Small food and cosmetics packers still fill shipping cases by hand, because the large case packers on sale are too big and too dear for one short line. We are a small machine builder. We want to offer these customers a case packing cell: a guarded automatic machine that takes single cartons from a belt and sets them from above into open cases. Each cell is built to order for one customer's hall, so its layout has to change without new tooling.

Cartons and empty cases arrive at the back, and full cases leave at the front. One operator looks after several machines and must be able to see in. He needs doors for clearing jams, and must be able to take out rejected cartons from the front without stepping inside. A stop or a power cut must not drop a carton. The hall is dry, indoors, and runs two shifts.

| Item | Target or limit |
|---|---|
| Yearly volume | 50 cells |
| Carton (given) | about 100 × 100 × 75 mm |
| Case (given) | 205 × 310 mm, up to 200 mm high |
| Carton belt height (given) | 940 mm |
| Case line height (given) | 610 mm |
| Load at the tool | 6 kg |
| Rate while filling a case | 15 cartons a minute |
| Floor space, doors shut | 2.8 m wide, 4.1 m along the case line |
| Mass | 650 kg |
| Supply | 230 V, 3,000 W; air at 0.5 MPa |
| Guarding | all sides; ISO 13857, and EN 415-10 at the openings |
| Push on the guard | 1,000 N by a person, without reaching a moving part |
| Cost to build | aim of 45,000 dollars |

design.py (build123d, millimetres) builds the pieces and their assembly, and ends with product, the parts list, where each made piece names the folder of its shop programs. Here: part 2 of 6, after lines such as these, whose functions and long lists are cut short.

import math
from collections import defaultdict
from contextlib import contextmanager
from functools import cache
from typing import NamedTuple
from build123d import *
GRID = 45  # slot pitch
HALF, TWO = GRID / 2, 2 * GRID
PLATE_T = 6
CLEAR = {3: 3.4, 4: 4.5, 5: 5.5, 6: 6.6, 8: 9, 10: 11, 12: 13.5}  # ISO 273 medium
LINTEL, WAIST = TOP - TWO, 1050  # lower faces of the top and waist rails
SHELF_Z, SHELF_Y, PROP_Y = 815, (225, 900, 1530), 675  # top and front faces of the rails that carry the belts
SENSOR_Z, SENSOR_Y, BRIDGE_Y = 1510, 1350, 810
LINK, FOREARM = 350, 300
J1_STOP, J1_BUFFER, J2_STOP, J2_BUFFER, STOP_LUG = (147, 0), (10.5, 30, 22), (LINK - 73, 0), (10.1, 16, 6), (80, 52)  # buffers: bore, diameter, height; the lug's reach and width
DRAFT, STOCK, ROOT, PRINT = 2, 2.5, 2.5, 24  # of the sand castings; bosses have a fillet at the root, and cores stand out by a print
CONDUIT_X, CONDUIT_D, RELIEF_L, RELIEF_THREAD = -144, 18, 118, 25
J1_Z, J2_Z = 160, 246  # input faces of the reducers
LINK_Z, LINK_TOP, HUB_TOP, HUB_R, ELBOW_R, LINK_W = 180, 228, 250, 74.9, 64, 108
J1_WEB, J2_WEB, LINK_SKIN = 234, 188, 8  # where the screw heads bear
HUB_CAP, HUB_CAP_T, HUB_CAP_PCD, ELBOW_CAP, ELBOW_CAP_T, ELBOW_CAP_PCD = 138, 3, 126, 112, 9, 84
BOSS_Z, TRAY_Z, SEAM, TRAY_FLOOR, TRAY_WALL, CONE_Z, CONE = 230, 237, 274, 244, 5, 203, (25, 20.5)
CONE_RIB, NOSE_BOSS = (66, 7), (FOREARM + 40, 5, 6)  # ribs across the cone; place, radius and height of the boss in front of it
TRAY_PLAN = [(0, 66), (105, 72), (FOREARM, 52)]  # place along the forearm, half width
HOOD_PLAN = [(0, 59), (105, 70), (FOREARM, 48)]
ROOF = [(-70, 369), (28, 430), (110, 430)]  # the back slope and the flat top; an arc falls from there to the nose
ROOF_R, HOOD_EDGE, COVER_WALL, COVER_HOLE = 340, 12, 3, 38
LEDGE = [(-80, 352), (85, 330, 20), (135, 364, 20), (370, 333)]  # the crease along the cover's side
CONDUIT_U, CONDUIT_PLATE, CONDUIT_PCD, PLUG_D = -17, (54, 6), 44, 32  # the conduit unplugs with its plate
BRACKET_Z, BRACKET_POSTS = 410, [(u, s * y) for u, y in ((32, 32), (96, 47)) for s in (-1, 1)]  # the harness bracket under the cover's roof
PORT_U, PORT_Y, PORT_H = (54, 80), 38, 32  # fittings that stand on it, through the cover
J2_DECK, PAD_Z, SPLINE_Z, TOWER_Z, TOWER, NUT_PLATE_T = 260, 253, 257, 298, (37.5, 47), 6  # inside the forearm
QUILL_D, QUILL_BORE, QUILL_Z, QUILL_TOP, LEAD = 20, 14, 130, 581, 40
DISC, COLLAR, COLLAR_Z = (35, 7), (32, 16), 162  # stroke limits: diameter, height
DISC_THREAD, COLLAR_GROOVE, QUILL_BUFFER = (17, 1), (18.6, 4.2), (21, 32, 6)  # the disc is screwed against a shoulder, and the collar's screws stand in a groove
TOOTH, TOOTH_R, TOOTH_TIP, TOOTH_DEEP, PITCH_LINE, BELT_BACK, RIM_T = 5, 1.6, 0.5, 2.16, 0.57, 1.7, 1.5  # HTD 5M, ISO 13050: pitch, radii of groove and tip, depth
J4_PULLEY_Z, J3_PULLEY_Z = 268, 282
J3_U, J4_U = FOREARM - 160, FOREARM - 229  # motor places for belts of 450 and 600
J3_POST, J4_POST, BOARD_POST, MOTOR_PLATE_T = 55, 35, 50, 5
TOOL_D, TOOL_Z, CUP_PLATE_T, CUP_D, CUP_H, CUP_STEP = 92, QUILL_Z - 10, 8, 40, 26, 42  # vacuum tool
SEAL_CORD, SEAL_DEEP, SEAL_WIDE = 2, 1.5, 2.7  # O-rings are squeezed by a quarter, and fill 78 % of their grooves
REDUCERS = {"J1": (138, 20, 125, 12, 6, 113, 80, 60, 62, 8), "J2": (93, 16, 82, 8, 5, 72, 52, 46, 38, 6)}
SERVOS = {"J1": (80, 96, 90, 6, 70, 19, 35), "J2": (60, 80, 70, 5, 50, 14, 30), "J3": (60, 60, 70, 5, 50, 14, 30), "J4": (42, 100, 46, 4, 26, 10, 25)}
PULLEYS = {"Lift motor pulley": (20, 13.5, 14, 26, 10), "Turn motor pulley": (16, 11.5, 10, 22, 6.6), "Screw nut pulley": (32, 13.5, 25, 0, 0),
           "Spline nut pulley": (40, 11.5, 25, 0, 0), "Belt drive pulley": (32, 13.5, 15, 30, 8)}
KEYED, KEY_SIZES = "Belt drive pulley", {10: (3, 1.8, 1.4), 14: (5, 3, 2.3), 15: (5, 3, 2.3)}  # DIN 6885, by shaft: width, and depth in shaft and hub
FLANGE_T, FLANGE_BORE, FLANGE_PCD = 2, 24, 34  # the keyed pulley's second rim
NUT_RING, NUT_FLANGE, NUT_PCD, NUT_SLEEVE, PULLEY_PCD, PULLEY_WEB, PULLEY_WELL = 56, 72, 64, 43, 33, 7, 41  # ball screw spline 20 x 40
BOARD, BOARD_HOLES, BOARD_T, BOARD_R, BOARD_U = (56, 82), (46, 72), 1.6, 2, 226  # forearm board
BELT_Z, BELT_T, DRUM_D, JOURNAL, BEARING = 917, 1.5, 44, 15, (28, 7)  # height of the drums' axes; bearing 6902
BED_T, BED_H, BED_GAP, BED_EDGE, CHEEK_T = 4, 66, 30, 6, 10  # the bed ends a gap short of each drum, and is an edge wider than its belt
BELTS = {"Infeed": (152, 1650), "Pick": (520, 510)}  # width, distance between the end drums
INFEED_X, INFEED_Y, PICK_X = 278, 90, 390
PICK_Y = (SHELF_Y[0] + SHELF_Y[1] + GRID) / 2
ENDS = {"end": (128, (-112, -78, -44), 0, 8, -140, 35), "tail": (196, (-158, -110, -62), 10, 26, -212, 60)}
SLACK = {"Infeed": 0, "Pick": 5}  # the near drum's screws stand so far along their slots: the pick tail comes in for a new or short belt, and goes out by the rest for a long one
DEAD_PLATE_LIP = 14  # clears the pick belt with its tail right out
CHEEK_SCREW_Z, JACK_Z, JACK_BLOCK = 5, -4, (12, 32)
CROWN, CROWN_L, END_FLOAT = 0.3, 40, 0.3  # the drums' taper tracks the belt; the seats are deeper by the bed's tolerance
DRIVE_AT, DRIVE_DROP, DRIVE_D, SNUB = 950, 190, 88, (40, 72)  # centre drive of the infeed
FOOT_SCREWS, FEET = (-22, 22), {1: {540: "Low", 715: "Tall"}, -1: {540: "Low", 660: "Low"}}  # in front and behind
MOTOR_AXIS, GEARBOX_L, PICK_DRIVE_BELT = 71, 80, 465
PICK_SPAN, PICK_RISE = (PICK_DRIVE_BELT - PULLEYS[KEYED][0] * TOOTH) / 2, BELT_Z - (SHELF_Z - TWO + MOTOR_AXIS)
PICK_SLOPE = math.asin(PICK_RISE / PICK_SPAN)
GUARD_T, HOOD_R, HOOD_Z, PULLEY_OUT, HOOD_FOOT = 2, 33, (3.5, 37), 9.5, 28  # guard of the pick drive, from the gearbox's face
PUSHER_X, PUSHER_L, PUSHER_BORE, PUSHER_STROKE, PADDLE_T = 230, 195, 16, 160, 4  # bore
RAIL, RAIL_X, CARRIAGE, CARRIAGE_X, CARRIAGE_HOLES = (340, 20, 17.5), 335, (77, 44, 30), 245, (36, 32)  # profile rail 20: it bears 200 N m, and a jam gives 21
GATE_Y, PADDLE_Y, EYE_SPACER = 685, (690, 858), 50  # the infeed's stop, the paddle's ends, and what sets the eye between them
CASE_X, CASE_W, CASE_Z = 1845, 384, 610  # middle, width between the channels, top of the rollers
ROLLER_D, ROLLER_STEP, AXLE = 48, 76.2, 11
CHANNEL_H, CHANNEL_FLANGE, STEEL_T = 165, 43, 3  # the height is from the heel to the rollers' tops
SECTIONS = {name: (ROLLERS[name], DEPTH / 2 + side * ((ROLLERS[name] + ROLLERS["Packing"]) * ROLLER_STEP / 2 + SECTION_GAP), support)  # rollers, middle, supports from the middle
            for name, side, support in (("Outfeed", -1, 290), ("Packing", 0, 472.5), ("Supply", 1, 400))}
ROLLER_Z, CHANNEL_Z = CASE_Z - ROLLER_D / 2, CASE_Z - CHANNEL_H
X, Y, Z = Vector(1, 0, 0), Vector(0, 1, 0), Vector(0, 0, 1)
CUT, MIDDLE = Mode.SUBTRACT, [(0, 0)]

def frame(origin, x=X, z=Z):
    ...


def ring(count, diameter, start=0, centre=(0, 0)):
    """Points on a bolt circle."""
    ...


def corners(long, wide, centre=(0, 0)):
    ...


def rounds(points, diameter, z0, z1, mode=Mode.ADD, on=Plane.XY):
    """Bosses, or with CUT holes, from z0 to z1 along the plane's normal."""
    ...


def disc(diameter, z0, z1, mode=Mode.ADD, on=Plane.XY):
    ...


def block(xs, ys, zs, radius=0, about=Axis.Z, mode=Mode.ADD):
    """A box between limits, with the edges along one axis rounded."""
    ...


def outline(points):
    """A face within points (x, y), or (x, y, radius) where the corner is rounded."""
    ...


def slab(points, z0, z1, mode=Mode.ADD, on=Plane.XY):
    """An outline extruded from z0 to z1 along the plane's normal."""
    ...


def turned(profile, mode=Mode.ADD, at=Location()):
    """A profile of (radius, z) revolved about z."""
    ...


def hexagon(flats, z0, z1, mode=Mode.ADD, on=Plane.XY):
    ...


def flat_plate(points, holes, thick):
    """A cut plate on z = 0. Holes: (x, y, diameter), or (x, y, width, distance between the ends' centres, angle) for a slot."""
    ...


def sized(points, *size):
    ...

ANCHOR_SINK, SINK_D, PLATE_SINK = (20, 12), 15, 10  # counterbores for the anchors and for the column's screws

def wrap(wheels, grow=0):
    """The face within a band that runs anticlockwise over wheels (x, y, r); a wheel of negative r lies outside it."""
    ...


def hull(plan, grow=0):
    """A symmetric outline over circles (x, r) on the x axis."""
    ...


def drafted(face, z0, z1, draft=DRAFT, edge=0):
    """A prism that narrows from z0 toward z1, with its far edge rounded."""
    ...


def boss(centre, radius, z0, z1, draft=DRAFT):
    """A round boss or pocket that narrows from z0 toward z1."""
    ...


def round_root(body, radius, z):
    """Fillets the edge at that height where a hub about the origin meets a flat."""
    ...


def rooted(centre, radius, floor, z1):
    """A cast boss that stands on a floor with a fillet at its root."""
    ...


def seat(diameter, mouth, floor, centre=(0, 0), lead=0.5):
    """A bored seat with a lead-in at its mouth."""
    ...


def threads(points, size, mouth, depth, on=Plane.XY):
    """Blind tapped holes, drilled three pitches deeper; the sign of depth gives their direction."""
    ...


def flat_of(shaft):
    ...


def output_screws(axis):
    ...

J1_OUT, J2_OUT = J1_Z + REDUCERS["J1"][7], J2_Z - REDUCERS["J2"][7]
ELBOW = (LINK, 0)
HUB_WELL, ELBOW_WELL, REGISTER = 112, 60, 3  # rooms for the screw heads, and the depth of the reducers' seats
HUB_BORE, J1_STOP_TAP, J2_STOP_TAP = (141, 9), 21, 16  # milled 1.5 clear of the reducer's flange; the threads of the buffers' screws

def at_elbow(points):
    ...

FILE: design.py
@cache
def link_casting():
    """The link's outside with its stock, and the rooms under it."""
    low = LINK_Z - STOCK
    with BuildSketch() as plan:
        Circle(HUB_R - 1.5)
        with Locations(ELBOW):
            Circle(ELBOW_R)
        Rectangle(LINK, LINK_W, align=(Align.MIN, Align.CENTER))
        fillet([v for v in plan.vertices() if 0 < v.X < LINK], 50)
    with BuildPart() as body:
        add(drafted(plan.sketch.face(), low, LINK_TOP, edge=4))
        add(drafted(Face(Wire.make_circle(HUB_R)), low, HUB_TOP, 1.2, 3))
        round_root(body, HUB_R, LINK_TOP)
        add(drafted(Face(Wire.make_circle(HUB_WELL / 2 - STOCK)), HUB_TOP, J1_WEB + STOCK, edge=2), mode=CUT)
        add(Pos(*ELBOW) * drafted(Face(Wire.make_circle(51)), LINK_TOP, J2_OUT + REGISTER + STOCK, edge=3), mode=CUT)
    hub = Face(Wire.make_circle(HUB_BORE[0] / 2 - STOCK))
    with BuildPart() as rooms:
        add([drafted(hub, low, J1_OUT + 2, 1.2, 4), drafted(hub, low, low - PRINT)])
        add(rooted((0, 0), 49, J1_OUT + 2, J1_OUT - REGISTER - STOCK), mode=CUT)
        for x in (112, 182, 252):  # three bays between cross ribs
            bay = outline(sized(corners(64, LINK_W - 14, (x, 0)), 10))
            add([drafted(bay, low, LINK_TOP - LINK_SKIN, edge=4), drafted(bay, low, low - PRINT)])
        roof = LINK_TOP - LINK_SKIN
        add([boss(J1_STOP, 12, roof + 1, low), boss(J1_STOP, 11.3, low - PRINT - 1, low), rooted(J2_STOP, 8.5, roof, LINK_TOP - J2_STOP_TAP - 8)], mode=CUT)
    return body.part, rooms.part


@cache
def make_link():
    with BuildPart() as p:
        add(link_casting()[0])
        add(link_casting()[1], mode=CUT)
        block((-100, 500), (-100, 100), (150, LINK_Z), mode=CUT)
        disc(HUB_BORE[0], LINK_Z, LINK_Z + HUB_BORE[1], CUT)
        disc(100, J1_OUT - REGISTER - 2 * STOCK, J1_OUT - REGISTER, CUT)
        seat(REDUCERS["J1"][6] + 0.04, J1_OUT - REGISTER, J1_OUT)
        rounds(output_screws("J1"), CLEAR[8], J1_OUT, J1_WEB, CUT)
        disc(HUB_WELL, J1_WEB, HUB_TOP, CUT)
        disc(HUB_CAP + 0.4, HUB_TOP - HUB_CAP_T, HUB_TOP, CUT)
        threads(ring(4, HUB_CAP_PCD, 45), 4, HUB_TOP - HUB_CAP_T, -9)
        rounds([ELBOW], 90, J2_OUT + REGISTER, J2_OUT + REGISTER + 2 * STOCK, CUT)
        seat(REDUCERS["J2"][6] + 0.04, J2_OUT + REGISTER, J2_OUT, ELBOW)
        rounds(at_elbow(output_screws("J2")), CLEAR[6], J2_WEB, J2_OUT, CUT)
        rounds([ELBOW], ELBOW_WELL, LINK_Z, J2_WEB, CUT)
        threads(ring(4, ELBOW_CAP_PCD, 45, ELBOW), 4, LINK_Z, 10)
        threads([J1_STOP], 10, LINK_Z, J1_STOP_TAP)
        threads([J2_STOP], 6, LINK_TOP, -J2_STOP_TAP)
    return p.part


def countersinks(points, size, top):
    for point in points:
        turned([(0, top - 20), (CLEAR[size] / 2, top - 20), (CLEAR[size] / 2, top - 1.125 * size + CLEAR[size] / 2), (1.125 * size, top), (0, top)], CUT, Pos(*point))


ELBOW_CAP_PROFILE = [(0, 0), (ELBOW_CAP / 2, 0), (ELBOW_CAP / 2, 3), (ELBOW_CAP / 2 - 6, ELBOW_CAP_T), (0, ELBOW_CAP_T)]


@cache
def make_hub_cap():
    with BuildPart() as p:
        disc(HUB_CAP, 0, HUB_CAP_T)
        countersinks(ring(4, HUB_CAP_PCD, 45), 4, HUB_CAP_T)
    return p.part


@cache
def make_elbow_cap():
    with BuildPart() as p:
        turned(ELBOW_CAP_PROFILE)
        countersinks(ring(4, ELBOW_CAP_PCD, 45), 4, ELBOW_CAP_T)
    return p.part


# ---------------------------------------------------------------- Arm: forearm and cover
QUILL = (FOREARM, 0)
COVER_SCREW_Z, LUG_TOP, LIP_IN, SKIRT_DRAFT = SEAM + 8, SEAM + 14, COVER_WALL + 0.3, 1.2  # the cover sits round a lip, and is screwed to four lugs
POSTS = {"J3": (44, 84), "J4": (28, 64)}
J3_POSTS, J4_POSTS, BOARD_POSTS = corners(*POSTS["J3"], (J3_U, 0)), corners(*POSTS["J4"], (J4_U, 0)), corners(*BOARD_HOLES, (BOARD_U, 0))
TOWER_SCREWS = [(-18, -42.4), *[(42.4 * math.cos(math.radians(t)), 42.4 * math.sin(math.radians(t))) for t in (-65, 0, 65)], (-18, 42.4)]
TOWER_DOWELS, TOWER_DOWEL_SEAT, POST_TAP = [(0, -42.4), (0, 42.4)], (3.98, 7), 9.5  # the dowels keep the screw nut in line with the spline nut
SLEEVE_D, SLEEVE_Z = 32, 212


def at_quill(points):
    return [(x + FOREARM, y) for x, y in points]


def on_skirt(u, side):
    """A plane on the cover's outside where a screw goes in, looking outward."""
    (a, r), (b, s) = next(pair for pair in zip(TRAY_PLAN, TRAY_PLAN[1:]) if u < pair[1][0])
    sine, lean = (r - s) / (b - a), math.radians(SKIRT_DRAFT)
    out = Vector(sine, side * math.sqrt(1 - sine ** 2))
    point = Vector(u, 0, COVER_SCREW_Z) + out * (r - sine * (u - a) - (COVER_SCREW_Z - SEAM) * math.tan(lean))
    return Plane(point, x_dir=Z.cross(out), z_dir=out * math.cos(lean) + Z * math.sin(lean))


COVER_SEATS = [on_skirt(u, side) for u in (50, 200) for side in (-1, 1)]
COVER_LUGS = [tuple(seat_.from_local_coords((0, 0, -9)))[:2] for seat_ in COVER_SEATS]
TOWER_BACK, LUG_TAP, DECK_D, DECK_EARTH = 27, 8.5, 106, (-42, 0)


def horseshoe(radius, back):
    return outline([(FOREARM - back, -radius, 3), (FOREARM + radius, -radius, radius - 0.01), (FOREARM + radius, radius, radius - 0.01), (FOREARM - back, radius, 3)])


@cache
def forearm_casting():
    """The tray's outside with tower, lugs and stock, and the room within."""
    (inner, outer), rim, top = TOWER, SEAM + STOCK, TOWER_Z + STOCK
    with BuildPart() as body:
        add(drafted(hull(TRAY_PLAN), rim, TRAY_Z, edge=4))
        add(drafted(Face(Wire.make_circle(TRAY_PLAN[0][1] - 2)), TRAY_FLOOR, BOSS_Z, edge=2))
        turned([(0, TRAY_Z + 1), (CONE[0] + 5, TRAY_Z + 1), (CONE[0] + 5, TRAY_Z), (CONE[0], TRAY_Z, 4), (CONE[1], CONE_Z, 2), (0, CONE_Z)], at=Pos(*QUILL))
        for turn in (0, 90):
            sections = ((TRAY_Z + 1, *CONE_RIB), (CONE_Z + 3, 2 * CONE[1] - 2, CONE_RIB[1] - 3))
            loft([Pos(*QUILL, z) * Rot(0, 0, turn) * outline(corners(long, wide)) for z, long, wide in sections], ruled=True)
        add(boss((NOSE_BOSS[0], 0), NOSE_BOSS[1], TRAY_Z + 1, TRAY_Z - NOSE_BOSS[2]))
        add(drafted(outline(sized(corners(STOP_LUG[0], STOP_LUG[1] + 0.2, (STOP_LUG[0] / 2, 0)), 4)), TRAY_Z + 1, BOSS_Z))
        add(drafted(Face(Wire.make_circle(REDUCERS["J2"][0] / 2 - STOCK)), BOSS_Z, J2_Z - STOCK, edge=2), mode=CUT)
        add(drafted(horseshoe(outer + 0.5, TOWER_BACK), rim, top, 1.2))
        add([boss(c, 7.5, rim, LUG_TOP, 1.2) for c in COVER_LUGS])
    with BuildPart() as room:
        add(drafted(hull(TRAY_PLAN, -TRAY_WALL), rim, TRAY_FLOOR, edge=3))
        add(drafted(hull(TRAY_PLAN, -TRAY_WALL), rim, top))
        block((FOREARM - TOWER_BACK, 400), (-80, 80), (TRAY_Z, top), mode=CUT)
        add(drafted(horseshoe(inner + 0.5, 60), top, SPLINE_Z + STOCK, 1.2, 1.5))
        add(boss(QUILL, NUT_RING / 2 - STOCK, SPLINE_Z + STOCK, TRAY_FLOOR + 0.5))
        add(boss(QUILL, SLEEVE_D / 2 - 1, TRAY_FLOOR + 1, SLEEVE_Z + 1))
        with BuildPart(mode=CUT):
            add([rooted((0, 0), 52, TRAY_FLOOR, J2_DECK + STOCK), rooted(QUILL, 40, TRAY_FLOOR, SPLINE_Z + STOCK) - boss(QUILL, NUT_RING / 2 - STOCK, SPLINE_Z + STOCK, TRAY_Z)])
            add([rooted(c, 9, TRAY_FLOOR, PAD_Z + STOCK) for c in J3_POSTS + J4_POSTS] + [rooted(c, 6, TRAY_FLOOR, PAD_Z + STOCK) for c in BOARD_POSTS])
            add([rooted(c, 7, TRAY_FLOOR, J2_DECK + STOCK) for c in BRACKET_POSTS[2:]])
            add([boss(c, 7.5, rim, LUG_TOP, 1.2) + boss(c, 7.5, rim, TRAY_FLOOR - 1, 4) for c in COVER_LUGS])
    return body.part, room.part


@cache
def make_forearm():
    flange, _, pcd, count, size = REDUCERS["J2"][:5]
    _, _, motor_pcd, motor_screw, pilot, *_ = SERVOS["J2"]
    with BuildPart() as p:
        add(forearm_casting()[0])
        add(forearm_casting()[1], mode=CUT)
        block((-80, 400), (-80, 80), (TOWER_Z, 320), mode=CUT)
        with BuildPart(mode=CUT):
            block((-80, 400), (-80, 80), (SEAM, LUG_TOP + 1))
            add(Solid.extrude(Pos(0, 0, SEAM) * hull(TRAY_PLAN, -LIP_IN), Z * 20), mode=CUT)
        disc(DECK_D, J2_DECK, J2_DECK + STOCK, CUT)
        rounds(J3_POSTS + J4_POSTS, 20, PAD_Z, PAD_Z + STOCK, CUT)
        rounds(BOARD_POSTS, 12, PAD_Z, PAD_Z + STOCK, CUT)
        rounds(BRACKET_POSTS[2:], SINK_D, J2_DECK, J2_DECK + STOCK, CUT)
        seat(flange + 0.02, BOSS_Z, J2_Z)
        disc(pilot + 2 * SEAL_WIDE, J2_DECK - SEAL_DEEP, J2_DECK, CUT)
        seat(pilot + 0.01, J2_DECK - SEAL_DEEP, J2_Z - 1, lead=0.3)
        rounds(ring(count, pcd, 180 / count), size, J2_Z, J2_DECK, CUT)
        rounds(ring(4, motor_pcd, 45), motor_screw, J2_Z, J2_DECK, CUT)
        threads([DECK_EARTH], 5, J2_DECK, -LUG_TAP)
        rounds([QUILL], NUT_FLANGE + 1, SPLINE_Z, SPLINE_Z + 2 * STOCK, CUT)
        seat(NUT_RING + 0.02, SPLINE_Z, TRAY_FLOOR - 2, QUILL)
        rounds([QUILL], SLEEVE_D + 3, SLEEVE_Z - 2, TRAY_FLOOR, CUT)
        rounds([QUILL], QUILL_D + 3, CONE_Z, SLEEVE_Z, CUT)
        threads(ring(6, NUT_PCD, 30, QUILL), 4, SPLINE_Z, -10)
        threads(at_quill(TOWER_SCREWS), 4, TOWER_Z, -10)
        rounds(at_quill(TOWER_DOWELS), TOWER_DOWEL_SEAT[0], TOWER_Z - TOWER_DOWEL_SEAT[1], TOWER_Z, CUT)
        threads(J3_POSTS + J4_POSTS, 5, PAD_Z, -10)
        threads(BRACKET_POSTS, 5, J2_DECK, -POST_TAP)
        threads(BOARD_POSTS, 3, PAD_Z, -7)
        for seat_ in COVER_SEATS:
            threads(MIDDLE, 4, -COVER_WALL, -LUG_TAP, seat_)
    return p.part


SLOPE = math.atan2(ROOF[1][1] - ROOF[0][1], ROOF[1][0] - ROOF[0][0])
CONDUIT_SEAT = Plane((CONDUIT_U, 0, ROOF[0][1] + (CONDUIT_U - ROOF[0][0]) * math.tan(SLOPE)), x_dir=Y, z_dir=(-math.sin(SLOPE), 0, math.cos(SLOPE)))
COVER_TOP, CONDUIT_HOLE = ROOF[1][1], CONDUIT_PLATE[0] + 2
USER_PORTS = [(u, s * PORT_Y) for s in (-1, 1) for u in PORT_U]  # signal socket, brake release, and the ejector's exhaust and vacuum


@cache
def cover_body(wall):
    """The cover's outside, or with a wall the room within."""
    (x0, z0), (x1, top), (x2, _) = ROOF
    low, top, radius = SEAM - bool(wall), top - wall, ROOF_R - wall
    knee = (x1 + wall * math.tan(SLOPE / 2), top)
    with BuildSketch(Plane.XZ) as side:
        with BuildLine():
            FilletPolyline((x0, z0 - wall / math.cos(SLOPE)), knee, (x2, top), radius=30 - wall)
            nose = CenterArc((x2, top - radius), radius, 90, -50)
            Polyline(nose @ 1, ((nose @ 1).X, 200), (x0, 200), (x0, z0 - wall / math.cos(SLOPE)))
        make_face()
    with BuildPart() as hood:
        add(drafted(hull(HOOD_PLAN, -wall), SEAM, 440, 2.5))
        extrude(side.sketch, 100, both=True, mode=Mode.INTERSECT)
        fillet([e for e in hood.edges() if min(v.Z for v in e.vertices()) > SEAM + 1 and abs((e % 0.5).Y) < 0.999 or min(v.Z for v in e.vertices()) > SEAM + 1 and e.geom_type != GeomType.LINE], HOOD_EDGE - wall)
    with BuildPart() as skirt:
        add(drafted(hull(TRAY_PLAN, -wall), SEAM, 380, SKIRT_DRAFT))
        slab([(x, z - wall, *r) for x, z, *r in LEDGE] + [(LEDGE[-1][0], 200), (LEDGE[0][0], 200)], -100, 100, Mode.INTERSECT, Plane.XZ)
        fillet([e for e in skirt.edges() if min(v.Z for v in e.vertices()) > SEAM + 1 and (abs((e % 0.5).Y) < 0.999 or e.geom_type != GeomType.LINE)], 5 - wall)
    return skirt.part + hood.part


@cache
def make_cover():
    with BuildPart() as p:
        add(cover_body(0))
        add(cover_body(COVER_WALL), mode=CUT)
        for seat_ in COVER_SEATS:
            disc(CLEAR[4], -COVER_WALL - 1, 1, CUT, seat_)
        rounds([QUILL], COVER_HOLE, 330, 400, CUT)
        disc(CONDUIT_HOLE, -8, 4, CUT, CONDUIT_SEAT)
        rounds(USER_PORTS, 15, COVER_TOP - 8, COVER_TOP + 1, CUT)
    return p.part


CONDUIT_SCREWS, SOCKET_SCREWS = ring(4, CONDUIT_PCD, 45), ring(2, CONDUIT_PCD)
CONDUIT_PLATE_HOLES = [(0, 0, RELIEF_THREAD + 0.5)] + sized(CONDUIT_SCREWS, CLEAR[4])
TIP_RELIEF = (CLEAR[4], 3)  # drill, and depth of its point: room under the plate for the tips of the socket's screws
TONGUE = CONDUIT_PLATE[1] + STEEL_T  # the underside of the bracket's tongue, below the roof
PLUG_END, SOCKET_END = TONGUE + 7, TONGUE + 13


def harness_sheet():
    """Carries conduit, ejector and fittings on four posts, so that the cover bears nothing and lifts off with no lead on it."""
    rise, half = CONDUIT_SEAT.origin.Z - BRACKET_Z + STEEL_T, 30
    back = (TONGUE + STEEL_T - rise * math.cos(SLOPE)) / math.sin(SLOPE)
    middle, u = (0, back * math.cos(SLOPE) - rise * math.sin(SLOPE)), CONDUIT_U + back
    taps = sized(ring(4, CONDUIT_PCD, 45, middle), 4) + sized(ring(2, CONDUIT_PCD, 0, middle), 3)
    tongue = Leaf(-math.degrees(SLOPE), flap(2 * half, middle[1] + 27, 20), [(*middle, PLUG_D + 1)], taps)
    side = [(104, 54, 6), (84, 54, 6), (24, 42, 6), (u, half)]
    return Leaf(0, [*side, tongue, *[(x, -y, *r) for x, y, *r in side[::-1]]], [(J4_U, 0, 54)] + sized(BRACKET_POSTS, CLEAR[5]) + sized(USER_PORTS, 12.4)), STEEL_T


@cache
def make_conduit_plate():
    with BuildPart() as p:
        disc(CONDUIT_PLATE[0], 0, CONDUIT_PLATE[1])
        for x, y, d in CONDUIT_PLATE_HOLES:
            rounds([(x, y)], d, 0, CONDUIT_PLATE[1], CUT)
        d, deep = TIP_RELIEF
        for centre in SOCKET_SCREWS:
            turned([(0, 0), (d / 2, 0), (d / 2, deep - 0.3 * d), (0, deep)], CUT, Pos(*centre))
    return p.part


@cache
def make_harness_plug():
    """Keyed plug for the conduit's leads and air, whose back is the gland's nut; z = 0 is the roof, and its pins are left out."""
    with BuildPart() as p:
        disc(PLUG_D, -PLUG_END, -CONDUIT_PLATE[1])
        disc(RELIEF_THREAD, -11.5, -CONDUIT_PLATE[1], CUT)
        block((-2, 2), (PLUG_D / 2 - 2, PLUG_D), (-PLUG_END, -12), mode=CUT)
    return p.part

@cache
def make_harness_socket():
    with BuildPart() as p:
        disc(PLUG_D + 4, -SOCKET_END, -TONGUE)
        block((-CONDUIT_PCD / 2 - 5, CONDUIT_PCD / 2 + 5), (-6, 6), (-TONGUE - 3, -TONGUE), 4)
        disc(PLUG_D + 0.2, -PLUG_END, -TONGUE, CUT)
        block((-1.8, 1.8), (PLUG_D / 2 - 1.8, PLUG_D / 2 + 1), (-PLUG_END, -12.5))
        rounds(SOCKET_SCREWS, CLEAR[3], -TONGUE - 3, -TONGUE, CUT)
    return p.part


EJECTOR_H, HOSE_D = 45, 6


@cache
def make_ejector():
    """Hangs under z = 0 by its two threaded barrels, the silenced exhaust and the vacuum port."""
    top, barrels = STEEL_T + PORT_H, [(u, 0) for u in PORT_U]
    with BuildPart() as p:
        block((PORT_U[0] - 10, PORT_U[1] + 10), (-7, 7), (-EJECTOR_H, 0), 2)
        rounds(barrels, 12, 0, top)
        rounds(barrels, HOSE_D, top - 14, top, CUT)
    return p.part


NUT_PLATE = [(-26, -46.5, 4), (46.5, -46.5, 46.4), (46.5, 46.5, 46.4), (-26, 46.5, 4), (-42, 22, 10), (-42, -22, 10)]


@cache
def make_nut_plate():
    """Carries the screw nut on the tower."""
    with BuildPart() as p:
        add(flat_plate(NUT_PLATE, sized(TOWER_SCREWS, CLEAR[4]) + sized(TOWER_DOWELS, 4.02) + sized(ring(6, NUT_PCD, 30), 4), NUT_PLATE_T))
        seat(NUT_RING + 0.02, NUT_PLATE_T, -1)
    return p.part


def servo_plate(axis):
    """Outline, cut holes and tapped holes of a belt motor's plate, whose slots tension the belt."""
    flange, _, pcd, screw, pilot, *_ = SERVOS[axis]
    return sized(corners(flange + 8, POSTS[axis][1] + 16), 5), [(0, 0, pilot + 0.2)] + sized(corners(*POSTS[axis]), CLEAR[5], 5, 0), sized(ring(4, pcd, 45), screw)


@cache
def make_servo_plate(axis):
    points, cut, threaded = servo_plate(axis)
    return flat_plate(points, cut + threaded, MOTOR_PLATE_T)


# ---------------------------------------------------------------- Arm: pulleys, quill and tool
def pulley_r(kind):
    return round(PULLEYS[kind][0] * TOOTH / math.tau - PITCH_LINE, 2)


def pulley_profile(kind):
    """The blank: teeth from z = 0 up to a rim, then the hub; a nut's pulley has a well for its screws, on the side away from the nut."""
    _, wide, bore, hub, hub_l = PULLEYS[kind]
    r, b, top = pulley_r(kind), bore / 2 + 0.01, wide + RIM_T
    outside = [(r - 0.5, 0), (r, 0.5), (r, wide), (r + 2.5, wide), (r + 2.5, top)]
    if hub:
        return outside + [(hub / 2, top), (hub / 2, top + hub_l), (b + 0.5, top + hub_l), (b, top + hub_l - 0.5), (b, 0)]
    well = PULLEY_WELL / 2
    return outside + ([(well, top), (well, PULLEY_WEB), (b, PULLEY_WEB), (b, 0)] if kind == "Screw nut pulley" else [(b, top), (b, top - PULLEY_WEB), (well, top - PULLEY_WEB), (well, 0)])


def pulley_screw_z(kind):
    _, wide, _, _, hub_l = PULLEYS[kind]
    return wide + RIM_T + hub_l / 2


def radial(turn, z):
    """A plane on the axis at that height, looking outward."""
    return Plane((0, 0, z), x_dir=Z, z_dir=(math.cos(math.radians(turn)), math.sin(math.radians(turn)), 0))


FLANGE_SCREWS, FLANGE_TAP = ring(3, FLANGE_PCD, 60), 7.5


def keyway(bore, length):
    wide, _, deep = KEY_SIZES[bore]
    block((0, bore / 2 + deep), (-wide / 2 - 0.01, wide / 2 + 0.01), (0, length), mode=CUT)


def key(shaft, length, middle, mode=Mode.ADD):
    """A DIN 6885 A key in a shaft along z, or its slot."""
    wide, deep, _ = KEY_SIZES[shaft]
    with BuildSketch(Plane.YZ.offset(shaft / 2 - deep)) as s:
        with Locations((0, middle)):
            SlotOverall(length, wide, 90)
    return extrude(s.sketch, wide, dir=X, mode=mode)


def key_top(shaft):
    wide, deep, _ = KEY_SIZES[shaft]
    return shaft / 2 - deep + wide


def groove(kind):
    """Half of the groove on +x: where the tip's radius starts, its centre, where it meets the groove's radius."""
    root, reach = pulley_r(kind) - TOOTH_DEEP + TOOTH_R, pulley_r(kind) - TOOTH_TIP + 0.02
    x = (reach ** 2 + root ** 2 - (TOOTH_R + TOOTH_TIP) ** 2) / (2 * root)
    tip, root = Vector(x, math.sqrt(reach ** 2 - x ** 2)), X * root
    return tip + tip.normalized() * TOOTH_TIP, tip, root + (tip - root).normalized() * TOOTH_R, root


@cache
def make_pulley_flange():
    with BuildPart() as p:
        disc(2 * pulley_r(KEYED) + 5, 0, FLANGE_T)
        disc(FLANGE_BORE, 0, FLANGE_T, CUT)
        countersinks(FLANGE_SCREWS, 3, FLANGE_T)
    return p.part


@cache
def make_pulley(kind):
    teeth, wide, bore, hub, hub_l = PULLEYS[kind]
    start, _, flank, root = groove(kind)
    with BuildSketch() as one:
        with BuildLine() as side:
            RadiusArc(start, flank, TOOTH_TIP)
            Polyline(start, start + X, (start.X + 1, 0))
            mirror(side.line, Plane.XZ)
            ThreePointArc(flank, root - X * TOOTH_R, (flank.X, -flank.Y))
        make_face()
    with BuildPart() as p:
        turned(pulley_profile(kind))
        with BuildSketch() as grooves:
            with PolarLocations(0, teeth):
                add(one.sketch)
        extrude(grooves.sketch, wide, dir=Z, mode=CUT)
        if hub:
            keyway(bore, wide + RIM_T + hub_l)
            for turn in (0, 90):
                disc(4, 0, hub, CUT, radial(turn, pulley_screw_z(kind)))
        else:
            rounds(ring(4, PULLEY_PCD, 45), CLEAR[4], 0, wide + RIM_T, CUT)
        if kind == KEYED:
            threads(FLANGE_SCREWS, 3, 0, FLANGE_TAP)
    return p.part


def band(wheels, thick, wide):
    with BuildPart() as p:
        extrude(wrap(wheels, thick) - wrap(wheels), wide, dir=Z)
    return p.part


@cache
def make_toothed_belt(small, large, distance):
    """Its back, lying on both pulleys; the teeth are left out."""
    return band([(0, 0, pulley_r(small)), (distance, 0, pulley_r(large))], BELT_BACK, PULLEYS[small][1] - 1.5)


SPLINES, QUILL_FLAT = ring(3, QUILL_D + 1, 60), (6, 22)


@cache
def make_quill():
    """Hollow shaft, 20 h7, with three spline grooves; its maker cuts the flat, the collar's groove and the threaded neck. The lead groove is left out."""
    r, neck, shoulder = QUILL_D / 2, DISC_THREAD[0] / 2, QUILL_TOP - DISC[1]
    floor, (low, high) = COLLAR_GROOVE[0] / 2, (COLLAR_Z + (COLLAR[1] + s * COLLAR_GROOVE[1]) / 2 for s in (-1, 1))
    with BuildPart() as p:
        turned([(QUILL_BORE / 2, QUILL_Z), (r - 0.5, QUILL_Z), (r, QUILL_Z + 0.5), (r, low), (floor, low), (floor, high), (r, high),
                (r, shoulder), (neck, shoulder), (neck, QUILL_TOP), (QUILL_BORE / 2, QUILL_TOP)])
        rounds(SPLINES, 3.2, QUILL_Z, QUILL_TOP, CUT)
        block((flat_of(QUILL_D), r), (-r, r), [QUILL_Z + z for z in QUILL_FLAT], mode=CUT)
    return p.part


@cache
def make_nut_bearing(upper):
    """Flanged outer ring of a nut's double angular-contact bearing; the flange bears on z = 0."""
    r, low, high = NUT_SLEEVE / 2 + 0.1, (-NUT_PLATE_T if upper else -14), (14 if upper else 6)
    with BuildPart() as p:
        turned([(r, low), (NUT_RING / 2, low), (NUT_RING / 2, 0), (NUT_FLANGE / 2, 0), (NUT_FLANGE / 2, 6), (NUT_RING / 2, 6), *[(NUT_RING / 2, high)] * upper, (r, high), (r, 3.1), (r + 3.1, 0), (r, -3.1)])
        rounds(ring(6, NUT_PCD, 30), CLEAR[4], 0, 6, CUT)
    return p.part


SCREW_NUT_Z, SCREW_NUT_H = TOWER_Z + NUT_PLATE_T, 36
J3_FACE, J4_FACE = J3_PULLEY_Z + RIM_T + PULLEYS["Screw nut pulley"][1] - SCREW_NUT_Z, J4_PULLEY_Z - SPLINE_Z  # the nuts' pulley faces, from their flanges


@cache
def make_screw_nut():
    r, b = NUT_SLEEVE / 2, QUILL_D / 2 + 0.05
    with BuildPart() as p:
        turned([(b, J3_FACE - 3), (12.5, J3_FACE - 3), (12.5, J3_FACE), (r, J3_FACE), (r, -3), (r + 3, 0), (r, 3), (r, 18), (17, 22), (17, SCREW_NUT_H), (b, SCREW_NUT_H)])
        rounds(ring(4, PULLEY_PCD, 45), 4, J3_FACE, J3_FACE + 9, CUT)
    return p.part


@cache
def make_spline_nut():
    r, b, low = NUT_SLEEVE / 2, QUILL_D / 2 + 0.05, SLEEVE_Z - SPLINE_Z
    with BuildPart() as p:
        turned([(b, low), (SLEEVE_D / 2, low), (SLEEVE_D / 2, -14), (r, -14), (r, -3), (r + 3, 0), (r, 3), (r, J4_FACE), (12.5, J4_FACE), (12.5, J4_FACE + 3), (b, J4_FACE + 3)])
        rounds(SPLINES, 3.1, low, J4_FACE)
        rounds(ring(4, PULLEY_PCD, 45), 4, J4_FACE - 9, J4_FACE, CUT)
    return p.part


def collar_profile(d, high, bore):
    b = bore / 2
    return [(b + 0.5, 0), (d / 2 - 0.5, 0), (d / 2, 0.5), (d / 2, high - 0.5), (d / 2 - 0.5, high), (b + 0.5, high), (b, high - 0.5), (b, 0.5)]


@cache
def make_collar(d, high, bore):
    with BuildPart() as p:
        turned(collar_profile(d, high, bore))
        for turn in (0, 120):
            disc(4, 0, d, CUT, radial(turn, high / 2))
    return p.part


TOOL_SEAT, TOOL_SCREWS, CUPS = QUILL_Z - TOOL_Z, ring(4, TOOL_D - 10, 0), corners(CUP_STEP, CUP_STEP)
TOOL_FLANGE, TOOL_NECK = 8, 42
TOOL_H, PLENUM_D, TOOL_SEAL, FITTING_H = 38, 68, 70, 22
TOOL_PROFILE = [(0, 0), (TOOL_D / 2, 0), (TOOL_D / 2, TOOL_FLANGE - 1), (TOOL_D / 2 - 1, TOOL_FLANGE), (TOOL_NECK / 2, TOOL_FLANGE), (TOOL_NECK / 2, TOOL_H - 1), (TOOL_NECK / 2 - 1, TOOL_H), (0, TOOL_H)]
JAW_T, JAW_GAP, JAW_TAP, JAW_SCREWS = 8, 0.5, 13, [(-14.5, 0), (14.5, 0)]
JAW, JAW_FLOOR = sized(corners(TOOL_NECK, QUILL_FLAT[1] - QUILL_FLAT[0] - 0.4), 1), TOOL_SEAT + QUILL_FLAT[0] - JAW_GAP
JAW_SEAT = Plane((flat_of(QUILL_D), 0, TOOL_SEAT + sum(QUILL_FLAT) / 2), x_dir=Y, z_dir=X)


@cache
def make_tool_hub():
    """Sits on the quill's end; the vacuum comes through a fitting in its floor."""
    with BuildPart() as p:
        turned(TOOL_PROFILE)
        seat(QUILL_D + 0.02, TOOL_H, TOOL_SEAT)
        block((flat_of(QUILL_D) - JAW_GAP, TOOL_NECK), (-TOOL_NECK, TOOL_NECK), (JAW_FLOOR, TOOL_H), mode=CUT)
        disc(8, 0, TOOL_SEAT, CUT)
        rounds(TOOL_SCREWS, 4, 0, TOOL_FLANGE, CUT)
        threads(JAW_SCREWS, 4, -JAW_GAP, -JAW_TAP, JAW_SEAT)
    return p.part


@cache
def make_tool_clamp():
    """Lies in the quill's flat and draws the quill into the hub: the flat takes the torque, and its ends the load."""
    return flat_plate(JAW, sized(JAW_SCREWS, CLEAR[4]), JAW_T)


@cache
def make_rotary_fitting():
    """Push-in fitting on an M8 stud with its gasket, within the quill's bore, so that J4 doesn't twist the tube; one piece."""
    with BuildPart() as p:
        turned([(2, -7), (4, -7), (4, 0), (6.3, 0), (6.3, FITTING_H - 3), (5, FITTING_H - 3), (5, FITTING_H), (HOSE_D / 2, FITTING_H), (HOSE_D / 2, 8), (2, 8)])
        hexagon(4, -7, 8, CUT)
    return p.part


@cache
def make_cup_plate():
    """A shallow room in its top, inside an O-ring, leads the vacuum to the four cups."""
    floor = CUP_PLATE_T - SEAL_DEEP
    with BuildPart() as p:
        disc(TOOL_D, 0, CUP_PLATE_T)
        disc(PLENUM_D, floor, CUP_PLATE_T, CUT)
        turned(corners(SEAL_WIDE, SEAL_DEEP, ((TOOL_SEAL + SEAL_WIDE) / 2, floor + SEAL_DEEP / 2)), CUT)
        rounds(TOOL_SCREWS, CLEAR[4], 0, CUP_PLATE_T, CUT)
        rounds(CUPS, 8, 0, floor, CUT)
    return p.part


@cache
def make_cup():
    """Bellows suction cup on an M8 nipple with its gasket, hanging from z = 0."""
    with BuildPart() as p:
        turned([(2, 6.5), (4, 6.5), (4, 0), (7, 0), (7, -8), (17, -13), (10, -18), (CUP_D / 2, -CUP_H), (CUP_D / 2 - 2, -CUP_H), (7, -18), (2, -8)])
    return p.part


# ---------------------------------------------------------------- Bent sheet
def bend_radius(thick):
    return thick if thick <= STEEL_T else 1.25 * thick


def folded(path, thick, radius):
    """The section of a sheet whose left face, seen along the path, runs through those corners; all bends are right angles."""
    points = [Vector(*p) for p in path]
    ways = [(b - a).normalized() for a, b in zip(points, points[1:])]
    right = [Vector(w.Y, -w.X) * thick for w in ways]
    near, far = [(*points[0],)[:2]], [(*(points[0] + right[0]),)[:2]]
    for point, a, b, u, v in zip(points[1:], ways, ways[1:], right, right[1:]):
        inside = a.cross(b).Z > 0
        near.append((point.X, point.Y, radius + thick * (not inside)))
        far.append(((point + u + v).X, (point + u + v).Y, radius + thick * inside))
    return near + [(*points[-1],)[:2], (*(points[-1] + right[-1]),)[:2]] + far[::-1]


def notch(z, width, depth):
    return [(0, z + width / 2), (depth, z + width / 2, width / 2 - 0.1), (depth, z - width / 2, width / 2 - 0.1), (0, z - width / 2)]


def bent_strip(path, length, thick, holes=(), taps=(), notches=()):
    """A strip folded along a path in x and y, and centred on z = 0.

    Holes and taps: leg of the path, distance along it, z, diameter (negative: a hexagon's flats), and for a slot its length along z.
    Notches in the first edge: z, width, depth."""
    def face(leg):
        way = (Vector(*path[leg + 1]) - Vector(*path[leg])).normalized()
        return Plane(Vector(*path[leg]), x_dir=way, z_dir=way.cross(Z))

    holes = [*holes, *taps]
    with BuildPart() as p:
        slab(folded(path, thick, bend_radius(thick)), -length / 2, length / 2)
        for leg, d, *slot in {(h[0], *h[3:]) for h in holes}:
            with BuildSketch(face(leg)) as s:
                with Locations([h[1:3] for h in holes if (h[0], *h[3:]) == (leg, d, *slot)]):
                    SlotCenterToCenter(slot[0], d, 90) if slot else Circle(d / 2) if d > 0 else RegularPolygon(-d / 2, 6, major_radius=False)
            extrude(s.sketch, thick, dir=face(leg).z_dir, mode=CUT)
        if notches:
            extrude([face(0) * outline(notch(*n)) for n in notches], thick, dir=face(0).z_dir, mode=CUT)
    return p.part


class Leaf(NamedTuple):
    """A flat of a bent sheet. A leaf that stands between two corners of its anticlockwise rim is bent off that side, upward if the angle is positive;
    its own x lies along the end of the bend, and its y points away."""
    angle: float
    rim: list
    holes: list = []
    taps: list = []


def flap(wide, long, radius=4):
    return [(wide / 2, 0), (wide / 2, long, radius), (-wide / 2, long, radius), (-wide / 2, 0)]


def flanges(leaf, thick):
    """For each leaf on the rim: the frame and the width of its side, the axis of the bend there, and the leaf."""
    for a, child, b in zip(leaf.rim, leaf.rim[1:], leaf.rim[2:] + leaf.rim[:1]):
        if isinstance(child, Leaf):
            a, b, level = Vector(*a), Vector(*b), thick + bend_radius(thick) if child.angle > 0 else -bend_radius(thick)
            yield frame((a + b) / 2, a - b), (a - b).length, Axis(Z * level, X * math.copysign(1, child.angle)), child


def swung(axis, leaf):
    return Pos(axis.position) * Rot(leaf.angle, 0, 0) * Pos(-axis.position)


def bent_sheet(leaf, thick):
    with BuildPart() as p:
        add(flat_plate([corner for corner in leaf.rim if not isinstance(corner, Leaf)], leaf.holes + leaf.taps, thick))
        for side, wide, axis, child in flanges(leaf, thick):
            add(side * Solid.revolve(Plane.XZ * outline(corners(wide, thick, (0, thick / 2))), abs(child.angle), axis))
            add(side * swung(axis, child) * bent_sheet(child, thick))
    return p.part


@cache
def make_sheet(sheet):
    return bent_sheet(*sheet())


# ---------------------------------------------------------------- Product belts (x along the belt, z = 0 on the drums' axes)
BED_TOP = DRUM_D / 2
MOUNT_Z = -33  # the row of screws for feet, saddles and drive plates
DRIVE_SCREWS = [(x, MOUNT_Z) for x in (-75, -25, 25, 75)]


def half_bed(belt):
    return BELTS[belt][0] / 2 + BED_EDGE


JACK_SCREWS = [(0, -10), (0, 10)]
GATE_T, GATE_SCREWS, DEAD_PLATE_Y, DEAD_PLATE_SCREWS = 6, corners(40, 20, (-55, -5)), GATE_Y + 80, [(-70, -15), (70, -15)]


def far_end(belt):
    return "tail" if belt == "Infeed" else "end"


def cheek_screws(kind, slack=0):
    return [(x - slack, CHEEK_SCREW_Z) for x in ENDS[kind][1]]


def bed_span(belt):
    """The bed's middle and length."""
    long = BELTS[belt][1] - 2 * BED_GAP - ENDS[far_end(belt)][2]
    return BED_GAP + long / 2, long


def bed_holes(belt, hand):
    """Tapped M5 in one side: 4 mm of steel strip at 15 kN, more than the screw bears."""
    length, jack = BELTS[belt][1], ENDS[far_end(belt)][4]
    ends = [(-x, z) for x, z in cheek_screws("end", SLACK[belt])] + [(length + x, z) for x, z in cheek_screws(far_end(belt))]
    ends += [(-jack if belt == "Pick" else length + jack, JACK_Z + z) for _, z in JACK_SCREWS]
    if belt == "Pick":
        return ends + [(x - PICK_X + s, MOUNT_Z) for x in FEET[hand] for s in FOOT_SCREWS]
    y, transfer = (DEAD_PLATE_Y, DEAD_PLATE_SCREWS) if hand > 0 else (GATE_Y, GATE_SCREWS)
    ends += [(y - INFEED_Y + s, z) for s, z in transfer]
    return ends + [(y + HALF - INFEED_Y + s, MOUNT_Z) for y in SHELF_Y for s in (-12, 12)] + [(DRIVE_AT + x, z) for x, z in DRIVE_SCREWS]


def bed_strip(belt):
    half, low, (middle, long) = half_bed(belt), BED_TOP - BED_H, bed_span(belt)
    taps = [(leg, z - low if leg == 0 else BED_TOP - z, s - middle, 5) for leg, hand in ((0, 1), (2, -1)) for s, z in bed_holes(belt, hand)]
    return [(-half, low), (-half, BED_TOP), (half, BED_TOP), (half, low)], long, BED_T, [], taps


def gate_sheet():
    """Stops a product square in front of the paddle; x runs along the infeed from its face, and y up from the drums' axes."""
    back, low, high = -GATE_T - bend_radius(GATE_T), BED_TOP + 6, BED_TOP + 76
    across = Leaf(90, flap(high - low, BELTS["Infeed"][0]))
    return Leaf(0, [(-90, -25, 4), (back, -25, 4), (back, low), across, (back, high), (-50, high, 4), (-90, 20, 4)], sized(GATE_SCREWS, CLEAR[5])), GATE_T


def dead_plate_strip():
    """Bridges the valley between the two belts, half a millimetre below them."""
    low, top = -25, BED_TOP + BELT_T - 0.5
    return [(0, low), (0, top), (DEAD_PLATE_LIP, top)], 190, GUARD_T, [(0, z - low, s, CLEAR[5]) for s, z in DEAD_PLATE_SCREWS]


def foot_strip(kind):
    reach, high, over = PICK_Y - half_bed("Pick") - SHELF_Y[0] - HALF, BELT_Z - SHELF_Z + MOUNT_Z, {"Tall": 40, "Low": 10}[kind]
    return [(0, high + over), (0, 0), (-reach - 18, 0)], 70, BED_T, [(0, over, s, CLEAR[5]) for s in FOOT_SCREWS] + [(1, reach, 0, CLEAR[8])]


def saddle_strip():
    half, high = half_bed("Infeed") + 0.2, BELT_Z - SHELF_Z + MOUNT_Z
    holes = [(leg, 10 if leg == 0 else high - BED_T, s, CLEAR[5]) for leg in (0, 2) for s in (-12, 12)] + [(1, half + s, 0, CLEAR[8]) for s in (-HALF, HALF)]
    return [(-half, high + 10), (-half, BED_T), (half, BED_T), (half, high + 10)], GRID, BED_T, holes


PADDLE_X, PADDLE_Z, ROD_Z, PUSHER_OUT = INFEED_X - half_bed("Infeed") + 4, BELT_Z + 32, WAIST + TWO + HALF, 23
ROD_Y, ROD_END, BEAM_DROP, EYE_TILT = BRIDGE_Y - PUSHER_OUT, PUSHER_X + PUSHER_L + 25, 190, 8
BEAM_Y, CARRIAGE_Z = BRIDGE_Y - PLATE_T - EYE_SPACER - 11, ROD_Z - HALF - CARRIAGE[2]  # where the eye's beam passes the paddle


def paddle_sheet():
    """Hangs from the carriage, with an arm to the cylinder's rod and a flare toward the coming product; x runs along the infeed from the rod, and y up from the lower edge."""
    radius, (near, far), arm = bend_radius(PADDLE_T), (y - ROD_Y for y in PADDLE_Y), 40
    top, start, half = CARRIAGE_Z - PADDLE_Z - PADDLE_T - radius, PADDLE_X + radius, (far + arm / 2) / 2
    rise, reach = ROD_Z - CARRIAGE_Z - radius, ROD_END - radius - start
    tab = Leaf(-90, flap(arm, rise + 14), [(0, rise, CLEAR[6])])
    screws_ = corners(*CARRIAGE_HOLES[::-1], (BRIDGE_Y + HALF - ROD_Y - far + half, CARRIAGE_X - start))
    roof = Leaf(90, [(half, 0), (half, 70, 4), (arm - half, 130, 20), (arm - half, reach), tab, (-half, reach), (-half, 0)], sized(screws_, CLEAR[5]))
    rim = [(near, 0, 4), (far, 0), Leaf(-30, flap(top - 12, 40)), (far, top - 12), (far, top), roof, (-arm / 2, top), (-arm / 2, top - 12), (near, 90, 4)]
    return Leaf(0, rim, [(BEAM_Y - ROD_Y, ROD_Z - BEAM_DROP - PADDLE_Z, 20)]), PADDLE_T


@cache
def make_strip(strip, *sizes):
    return bent_strip(*strip(*sizes))


SHAFT_WAY, BEARING_SEAT, SEAT_DEEP = 23, BEARING[0] + 0.02, BEARING[1] + END_FLOAT  # seat H7: the plates slide over the standing rings by hand, and off for a new belt
DRIVE_SEATS = [(-SNUB[0], -SNUB[1]), (SNUB[0], -SNUB[1]), (0, -DRIVE_DROP)]
DRIVE_CHEEK = [(-88, -22, 4), (-88, -100, 20), (-50, -DRIVE_DROP - 50, 12), (50, -DRIVE_DROP - 50, 12), (88, -100, 20), (88, -22, 4)]
WORM_SCREWS = ring(4, 100, 45, DRIVE_SEATS[2])


def cheek_plan(kind, hand):
    """Outline, cut holes, bearing seats and tapped holes of a side plate, as seen on the face that has the seats."""
    flip = lambda points: [(hand * x, *rest) for x, *rest in points]
    if kind in ENDS:
        long, _, inward, outward, *_ = ENDS[kind]
        rim = [(-long, -22, 3), (-65, -22, 3), (-65, -40, 3), (-5, -63, 4), (22, -8, 20), (22, 22, 21.5), (-long, 22, 3)]
        slots = [(x + (inward - outward) / 2, z, CLEAR[5], inward + outward, 0) for x, z in cheek_screws(kind)]  # at the head, the belt pulls the slots' ends against the screws
        return flip(rim)[::hand], flip(slots), [(0, 0)], []
    return DRIVE_CHEEK, sized(DRIVE_SCREWS, CLEAR[5]), DRIVE_SEATS, WORM_SCREWS


@cache
def make_cheek(kind, hand=1):
    points, cut, seats, threaded = cheek_plan(kind, hand)
    with BuildPart() as p:
        add(flat_plate(points, cut + sized(seats, SHAFT_WAY) + sized(threaded, 6), CHEEK_T))
        for centre in seats:
            seat(BEARING_SEAT, CHEEK_T, CHEEK_T - SEAT_DEEP, centre)
    return p.part


JACK_OUTLINE = sized(corners(*JACK_BLOCK), 2)


@cache
def make_take_up_block():
    """Its screw pushes a tail plate out, to tension and track the belt."""
    with BuildPart() as p:
        add(flat_plate(JACK_OUTLINE, sized(JACK_SCREWS, CLEAR[5]), CHEEK_T))
        rounds([(0, CHEEK_T / 2)], 5, -JACK_BLOCK[0] / 2, JACK_BLOCK[0] / 2, CUT, Plane.YZ)
    return p.part


# Drums: belt, diameter, and the diameter and length of the shaft end
DRUMS = {"Infeed drum": ("Infeed", DRUM_D, 0, 0), "Infeed head drum": ("Infeed", DRUM_D, 12, 42), "Infeed drive drum": ("Infeed", DRIVE_D, 14, 90),
         "Pick tail drum": ("Pick", DRUM_D, 0, 0), "Pick drive drum": ("Pick", DRUM_D, JOURNAL, 35)}


def drum_end(kind, driven):
    """One end of a drum, from the edge of its face outward."""
    belt, d, shaft, out = DRUMS[kind]
    half, j = half_bed(belt), JOURNAL / 2 + 0.004
    end = half + BEARING[1] + 1
    tip = [(j, end), (shaft / 2 - 0.01, end + 0.5), (shaft / 2 - 0.01, end + out - 0.5), (shaft / 2 - 0.5, end + out)] if driven and shaft else [(j, end - 0.5), (j - 0.5, end)]
    return [(d / 2, half - 4 - CROWN_L), (d / 2 - CROWN, half - 4), (d / 2 - CROWN - 1, half - 3), (9, half - 3), (9, half), (j, half), *tip]


PULLEY_KEY = (20, 21)  # length, and middle from the gearbox's face
KEYS = {"Infeed drive drum": (36, half_bed("Infeed") + 60), "Pick drive drum": (PULLEY_KEY[0], half_bed("Pick") + CHEEK_T + PULLEY_KEY[1])}


@cache
def make_drum(kind):
    plain, driven = drum_end(kind, False), drum_end(kind, True)
    with BuildPart() as p:
        turned([(0, -plain[-1][1]), *[(r, -z) for r, z in plain[::-1]], *driven, (0, driven[-1][1])])
        if kind in KEYS:
            key(DRUMS[kind][2], *KEYS[kind], CUT)
    return p.part


@cache
def make_key(kind):
    with BuildPart() as p:
        key(DRUMS[kind][2], *KEYS[kind])
    return p.part


@cache
def make_bearing_ring(outer):
    r0, r1 = (9.7, BEARING[0] / 2) if outer else (JOURNAL / 2, 9.6)
    with BuildPart() as p:
        turned([(r0, 0), (r1, 0), (r1, BEARING[1]), (r0, BEARING[1])])
    return p.part


@cache
def make_belt(belt):
    """Lies in x and y, which are the conveyor's length and height."""
    wide, length = BELTS[belt]
    r = DRUM_D / 2
    if belt == "Pick":
        return band([(0, 0, r), (length, 0, r)], BELT_T, wide)
    (a, low), (b, _), (_, deep) = DRIVE_SEATS
    return band([(0, 0, r), (DRIVE_AT + a, low, -r - BELT_T), (DRIVE_AT, deep, DRIVE_D / 2), (DRIVE_AT + b, low, -r - BELT_T), (length, 0, r)], BELT_T, wide)


def induction_motor(at):
    """Finned three-phase motor along +z, with flange, fan cowl and a terminal box toward -x."""
    with BuildPart() as m:
        turned([(0, 0), (66, 0), (66, 14), (56, 14), (56, 170), (67, 170), (67, 225), (52, 243), (0, 243)])
        with BuildSketch(Plane.XY.offset(40)) as fins:
            with PolarLocations(60, 24):
                Rectangle(13, 4)
        extrude(fins.sketch, 130)
        block((-108, -50), (-46, 46), (113, 208), 8, Axis.X)
        block((-130, -108), (-50, 50), (109, 212), 10, Axis.X)
        rounds([(-92, 188), (-92, 138)], 20, -54, 54, on=Plane.XZ)
    return add(at * m.part)


WORM_OUT, WORM_AXIS = 62, 30  # the motor's axis: from the mounting face, and beside the output


@cache
def make_worm_motor():
    """Worm gearbox with a hollow output along z and a flange on z = 0; the motor hangs toward -y."""
    with BuildPart() as p:
        disc(120, 0, 8)
        disc(60, 8, 30)
        block((-40, 58), (-43, 43), (30, 94), 10)
        motor = frame((WORM_AXIS, -150, WORM_OUT), -Z, -Y)
        turned([(0, -110), (26, -110), (26, -30), (36, -22), (36, -4), (80, -4), (80, 12), (0, 12)], at=motor)
        induction_motor(motor)
        rounds(ring(4, 100, 45), CLEAR[6], 0, 8, CUT)
        for x, y in ring(4, 100, 45):
            block((x - math.copysign(7, x), x + math.copysign(30, x)), (y - math.copysign(7, y), y + math.copysign(9, y)), (8, 100), 5, mode=CUT)
        disc(25.1, 0, 94, CUT)
        disc(29.1, 40, 84, CUT)
    return p.part


@cache
def make_worm_output():
    with BuildPart() as p:
        turned([(7, 28), (12.5, 28), (12.5, 40.1), (14.5, 40.1), (14.5, 83.9), (12.5, 83.9), (12.5, 94), (7, 94)])
        keyway(14, 94)
    return p.part


MOTOR_FEET = corners(TWO, 50, (0, GEARBOX_L / 2))


@cache
def make_gearmotor():
    """In-line helical gearmotor on its foot z = 0; the shaft leaves the face y = 0 toward -y."""
    with BuildPart() as p:
        block((-56, 56), (0, GEARBOX_L), (0, MOTOR_AXIS + 52), 10, Axis.Y)
        induction_motor(frame((0, GEARBOX_L, MOTOR_AXIS), X, Y))
        rounds(MOTOR_FEET, 8, 0, 16, CUT)
        rounds([(0, MOTOR_AXIS)], JOURNAL + 0.1, -40, 0, CUT, Plane.XZ)
        rounds([(0, MOTOR_AXIS)], 40.1, -40, -12, CUT, Plane.XZ)
    return p.part


@cache
def make_gearmotor_shaft():
    with BuildPart() as p:
        turned([(0, -39.9), (20, -39.9), (20, -12.1), (JOURNAL / 2, -12.1), (JOURNAL / 2, 32), (0, 32)])
        key(JOURNAL, *PULLEY_KEY)
    return p.part


PICK_FACE = PICK_Y + half_bed("Pick") + CHEEK_T  # where the pick belt's gearmotor ends
MOTOR_RAIL = {"Pick": [(s, PICK_FACE - SHELF_Y[1] - HALF) for s in (-HALF, HALF)], "Case": [(TWO + HALF, 50 + s) for s in (-HALF, HALF)]}


MOTOR_PROP = [(85, PICK_FACE - PROP_Y - HALF)]  # a bar under the pick motor's weight: on two supports it rings near 70 Hz, three times its speed


def motor_bed(kind):
    xs, ys, more = ((-65, 100), (-82, 184), MOTOR_PROP) if kind == "Pick" else ((-65, 134), (0, 100), [])
    return sized([(xs[0], ys[0]), (xs[1], ys[0]), (xs[1], ys[1]), (xs[0], ys[1])], 6), sized(MOTOR_FEET + MOTOR_RAIL[kind] + more, CLEAR[8])


@cache
def make_motor_bed(kind):
    return flat_plate(*motor_bed(kind), PLATE_T)


HOOD_MIDDLE, HOOD_SCREW = sum(HOOD_Z) / 2, PICK_SPAN + HOOD_R + 8
LEVEL, PLUMB = Vector(math.cos(PICK_SLOPE), math.sin(PICK_SLOPE)), Vector(math.sin(PICK_SLOPE), -math.cos(PICK_SLOPE))  # the cell's x and z, as the hood lies
HOOD_SEAT = Plane(LEVEL * HOOD_FOOT + PLUMB * (TWO - MOTOR_AXIS) + Z * (SHELF_Y[1] + HALF - PICK_FACE), x_dir=LEVEL, z_dir=PLUMB)


@cache
def make_pick_hood():
    """Guard of the pick drive, with x from the motor to the drum; it slides on over the belt, and a lid shuts its open side."""
    r, wall, (front, back), end = HOOD_R, GUARD_T, HOOD_Z, PICK_SPAN + HOOD_R
    with BuildPart() as p:
        slab([(-r, -r, r - 1), (end, -r, r - 1), (end, r), (-r, r)], front, back)
        slab([(wall - r, wall - r, r - 1 - wall), (end - wall, wall - r, r - 1 - wall), (end - wall, r), (wall - r, r)], front + wall, back - wall, CUT)
        for x in (0, PICK_SPAN):
            slab([(x - 9, -9, 8), (x + 9, -9, 8), (x + 9, r), (x - 9, r)], front, front + wall, CUT)
        slab([(-r, r), (wall - r, r), (wall - r, r + wall + 0.5), (5 - r, r + wall + 0.5), (5 - r, r + 2 * wall + 0.5), (-r, r + 2 * wall + 0.5)], front, back)  # the lid's hook
        block((end, HOOD_SCREW + 6), (r - 5, r), HOOD_Z)
        rounds([(HOOD_SCREW, HOOD_MIDDLE)], CLEAR[4], -r, 5 - r, CUT, Plane.XZ)
        root = back - HOOD_SEAT.origin.Z
        slab([(-20, root), (20, root), (20, 16, 6), (-20, 16, 6)], 0, PLATE_T, on=HOOD_SEAT)
        disc(CLEAR[8], 0, PLATE_T, CUT, HOOD_SEAT)
    return p.part


HOOD_LID = [(x, s * (HOOD_Z[1] - HOOD_MIDDLE), 1) for x, s in ((GUARD_T + 0.5 - HOOD_R, -1), (HOOD_SCREW + 6, -1), (HOOD_SCREW + 6, 1), (GUARD_T + 0.5 - HOOD_R, 1))]
HOOD_LID_HOLE = [(HOOD_SCREW, 0, CLEAR[4])]

@cache
def make_hood_lid():
    return flat_plate(HOOD_LID, HOOD_LID_HOLE, GUARD_T)


PUSHER_LUGS, PUSHER_PORTS, PUSHER_CAP = (20, PUSHER_L - 20), (12, PUSHER_L - 12), 40
PUSHER_AXIS = Plane.YZ.shift_origin((0, 0, PUSHER_OUT))


def seam(x, ys, zs):
    """A fine groove round a body, across x."""
    with BuildPart(mode=Mode.PRIVATE) as p:
        block((x - 0.5, x + 0.5), ys, zs)
        block((x - 0.5, x + 0.5), (ys[0] + 1, ys[1] - 1), (zs[0] + 1, zs[1] - 1), 4, Axis.X, CUT)
    add(p.part, mode=CUT)


@cache
def make_pusher():
    """Air cylinder with two end caps, along x; it lies on z = 0, and its two lugs reach over the bar."""
    with BuildPart() as p:
        block((0, PUSHER_L), (-21, 21), (0, 44), 5, Axis.X)
        for x in (PUSHER_CAP, PUSHER_L - PUSHER_CAP):
            seam(x, (-21, 21), (0, 44))
        for x in PUSHER_LUGS:
            block((x - 16, x + 16), (HALF, HALF + PLATE_T), (-42, 20), 4, Axis.Y)
            block((x - 12, x + 12), (20, HALF), (6, 20))
        rounds([(x, -HALF) for x in PUSHER_LUGS], CLEAR[8], -HALF - PLATE_T, -HALF, CUT, Plane.XZ)
        rounds([(x, PUSHER_OUT) for x in PUSHER_PORTS], 10, 21, 36, on=Plane.XZ)
        disc(PUSHER_BORE + 0.1, 10, 22 + PUSHER_STROKE, CUT, PUSHER_AXIS)
        disc(6.1, 22 + PUSHER_STROKE, PUSHER_L, CUT, PUSHER_AXIS)
    return p.part


@cache
def make_pusher_rod():
    """Piston and rod, with a floating coupling that passes only push and pull."""
    end = ROD_END - PUSHER_X
    with BuildPart() as p:
        turned([(0, 10), (PUSHER_BORE / 2, 10), (PUSHER_BORE / 2, 22), (3, 22), (3, PUSHER_L + 3), (10, PUSHER_L + 3), (10, end - 8), (0, end - 8)], at=Location(PUSHER_AXIS))
        hexagon(14, end - 8, end, on=PUSHER_AXIS)
        disc(6, end - 12, end, CUT, PUSHER_AXIS)
    return p.part


RAIL_HOLES, RAIL_GRIP = [(60 * k - RAIL[0] / 2 + 20, 0) for k in range(6)], 9
RAIL_SECTION = [(side * (RAIL[1] / 2 - waist), z) for side in (1, -1) for waist, z in ((0, 0), (0, 7), (2, 9), (2, 12), (0, 14), (0, RAIL[2]))[::side]]


@cache
def make_rail():
    """Profile rail on z = 0, along x."""
    with BuildPart() as p:
        slab(RAIL_SECTION, -RAIL[0] / 2, RAIL[0] / 2, on=Plane.YZ)
        rounds(RAIL_HOLES, 6, 0, RAIL_GRIP, CUT)
        rounds(RAIL_HOLES, 9.5, RAIL_GRIP, RAIL[2], CUT)
    return p.part


@cache
def make_carriage():
    long, wide, high = CARRIAGE
    with BuildPart() as p:
        block((-long / 2, long / 2), (-wide / 2, wide / 2), (4.6, high), 2, Axis.X)
        slab([(y + math.copysign(0.05, y), z + 0.5 * (z == RAIL[2])) for y, z in RAIL_SECTION], -long, long, CUT, Plane.YZ)
        rounds(corners(*CARRIAGE_HOLES), 5, high - 10, high, CUT)
    return p.part


# ---------------------------------------------------------------- Case conveyor
def roller_places(section):
    count = SECTIONS[section][0]
    return [ROLLER_STEP * (k - (count - 1) / 2) for k in range(count)]


def guide_holes(section):
    """Between the rollers, four places on each section."""
    return [s * ROLLER_STEP * n for n in {"Outfeed": (2, 4), "Packing": (5.5, 11.5), "Supply": (4.5, 3.5)}[section] for s in (-1, 1)]


GUIDE_HOLE_Z = ROLLER_Z + 4
LEG_X = CASE_W / 2 + HALF  # the bolts in the channels' flanges, and the stands' legs
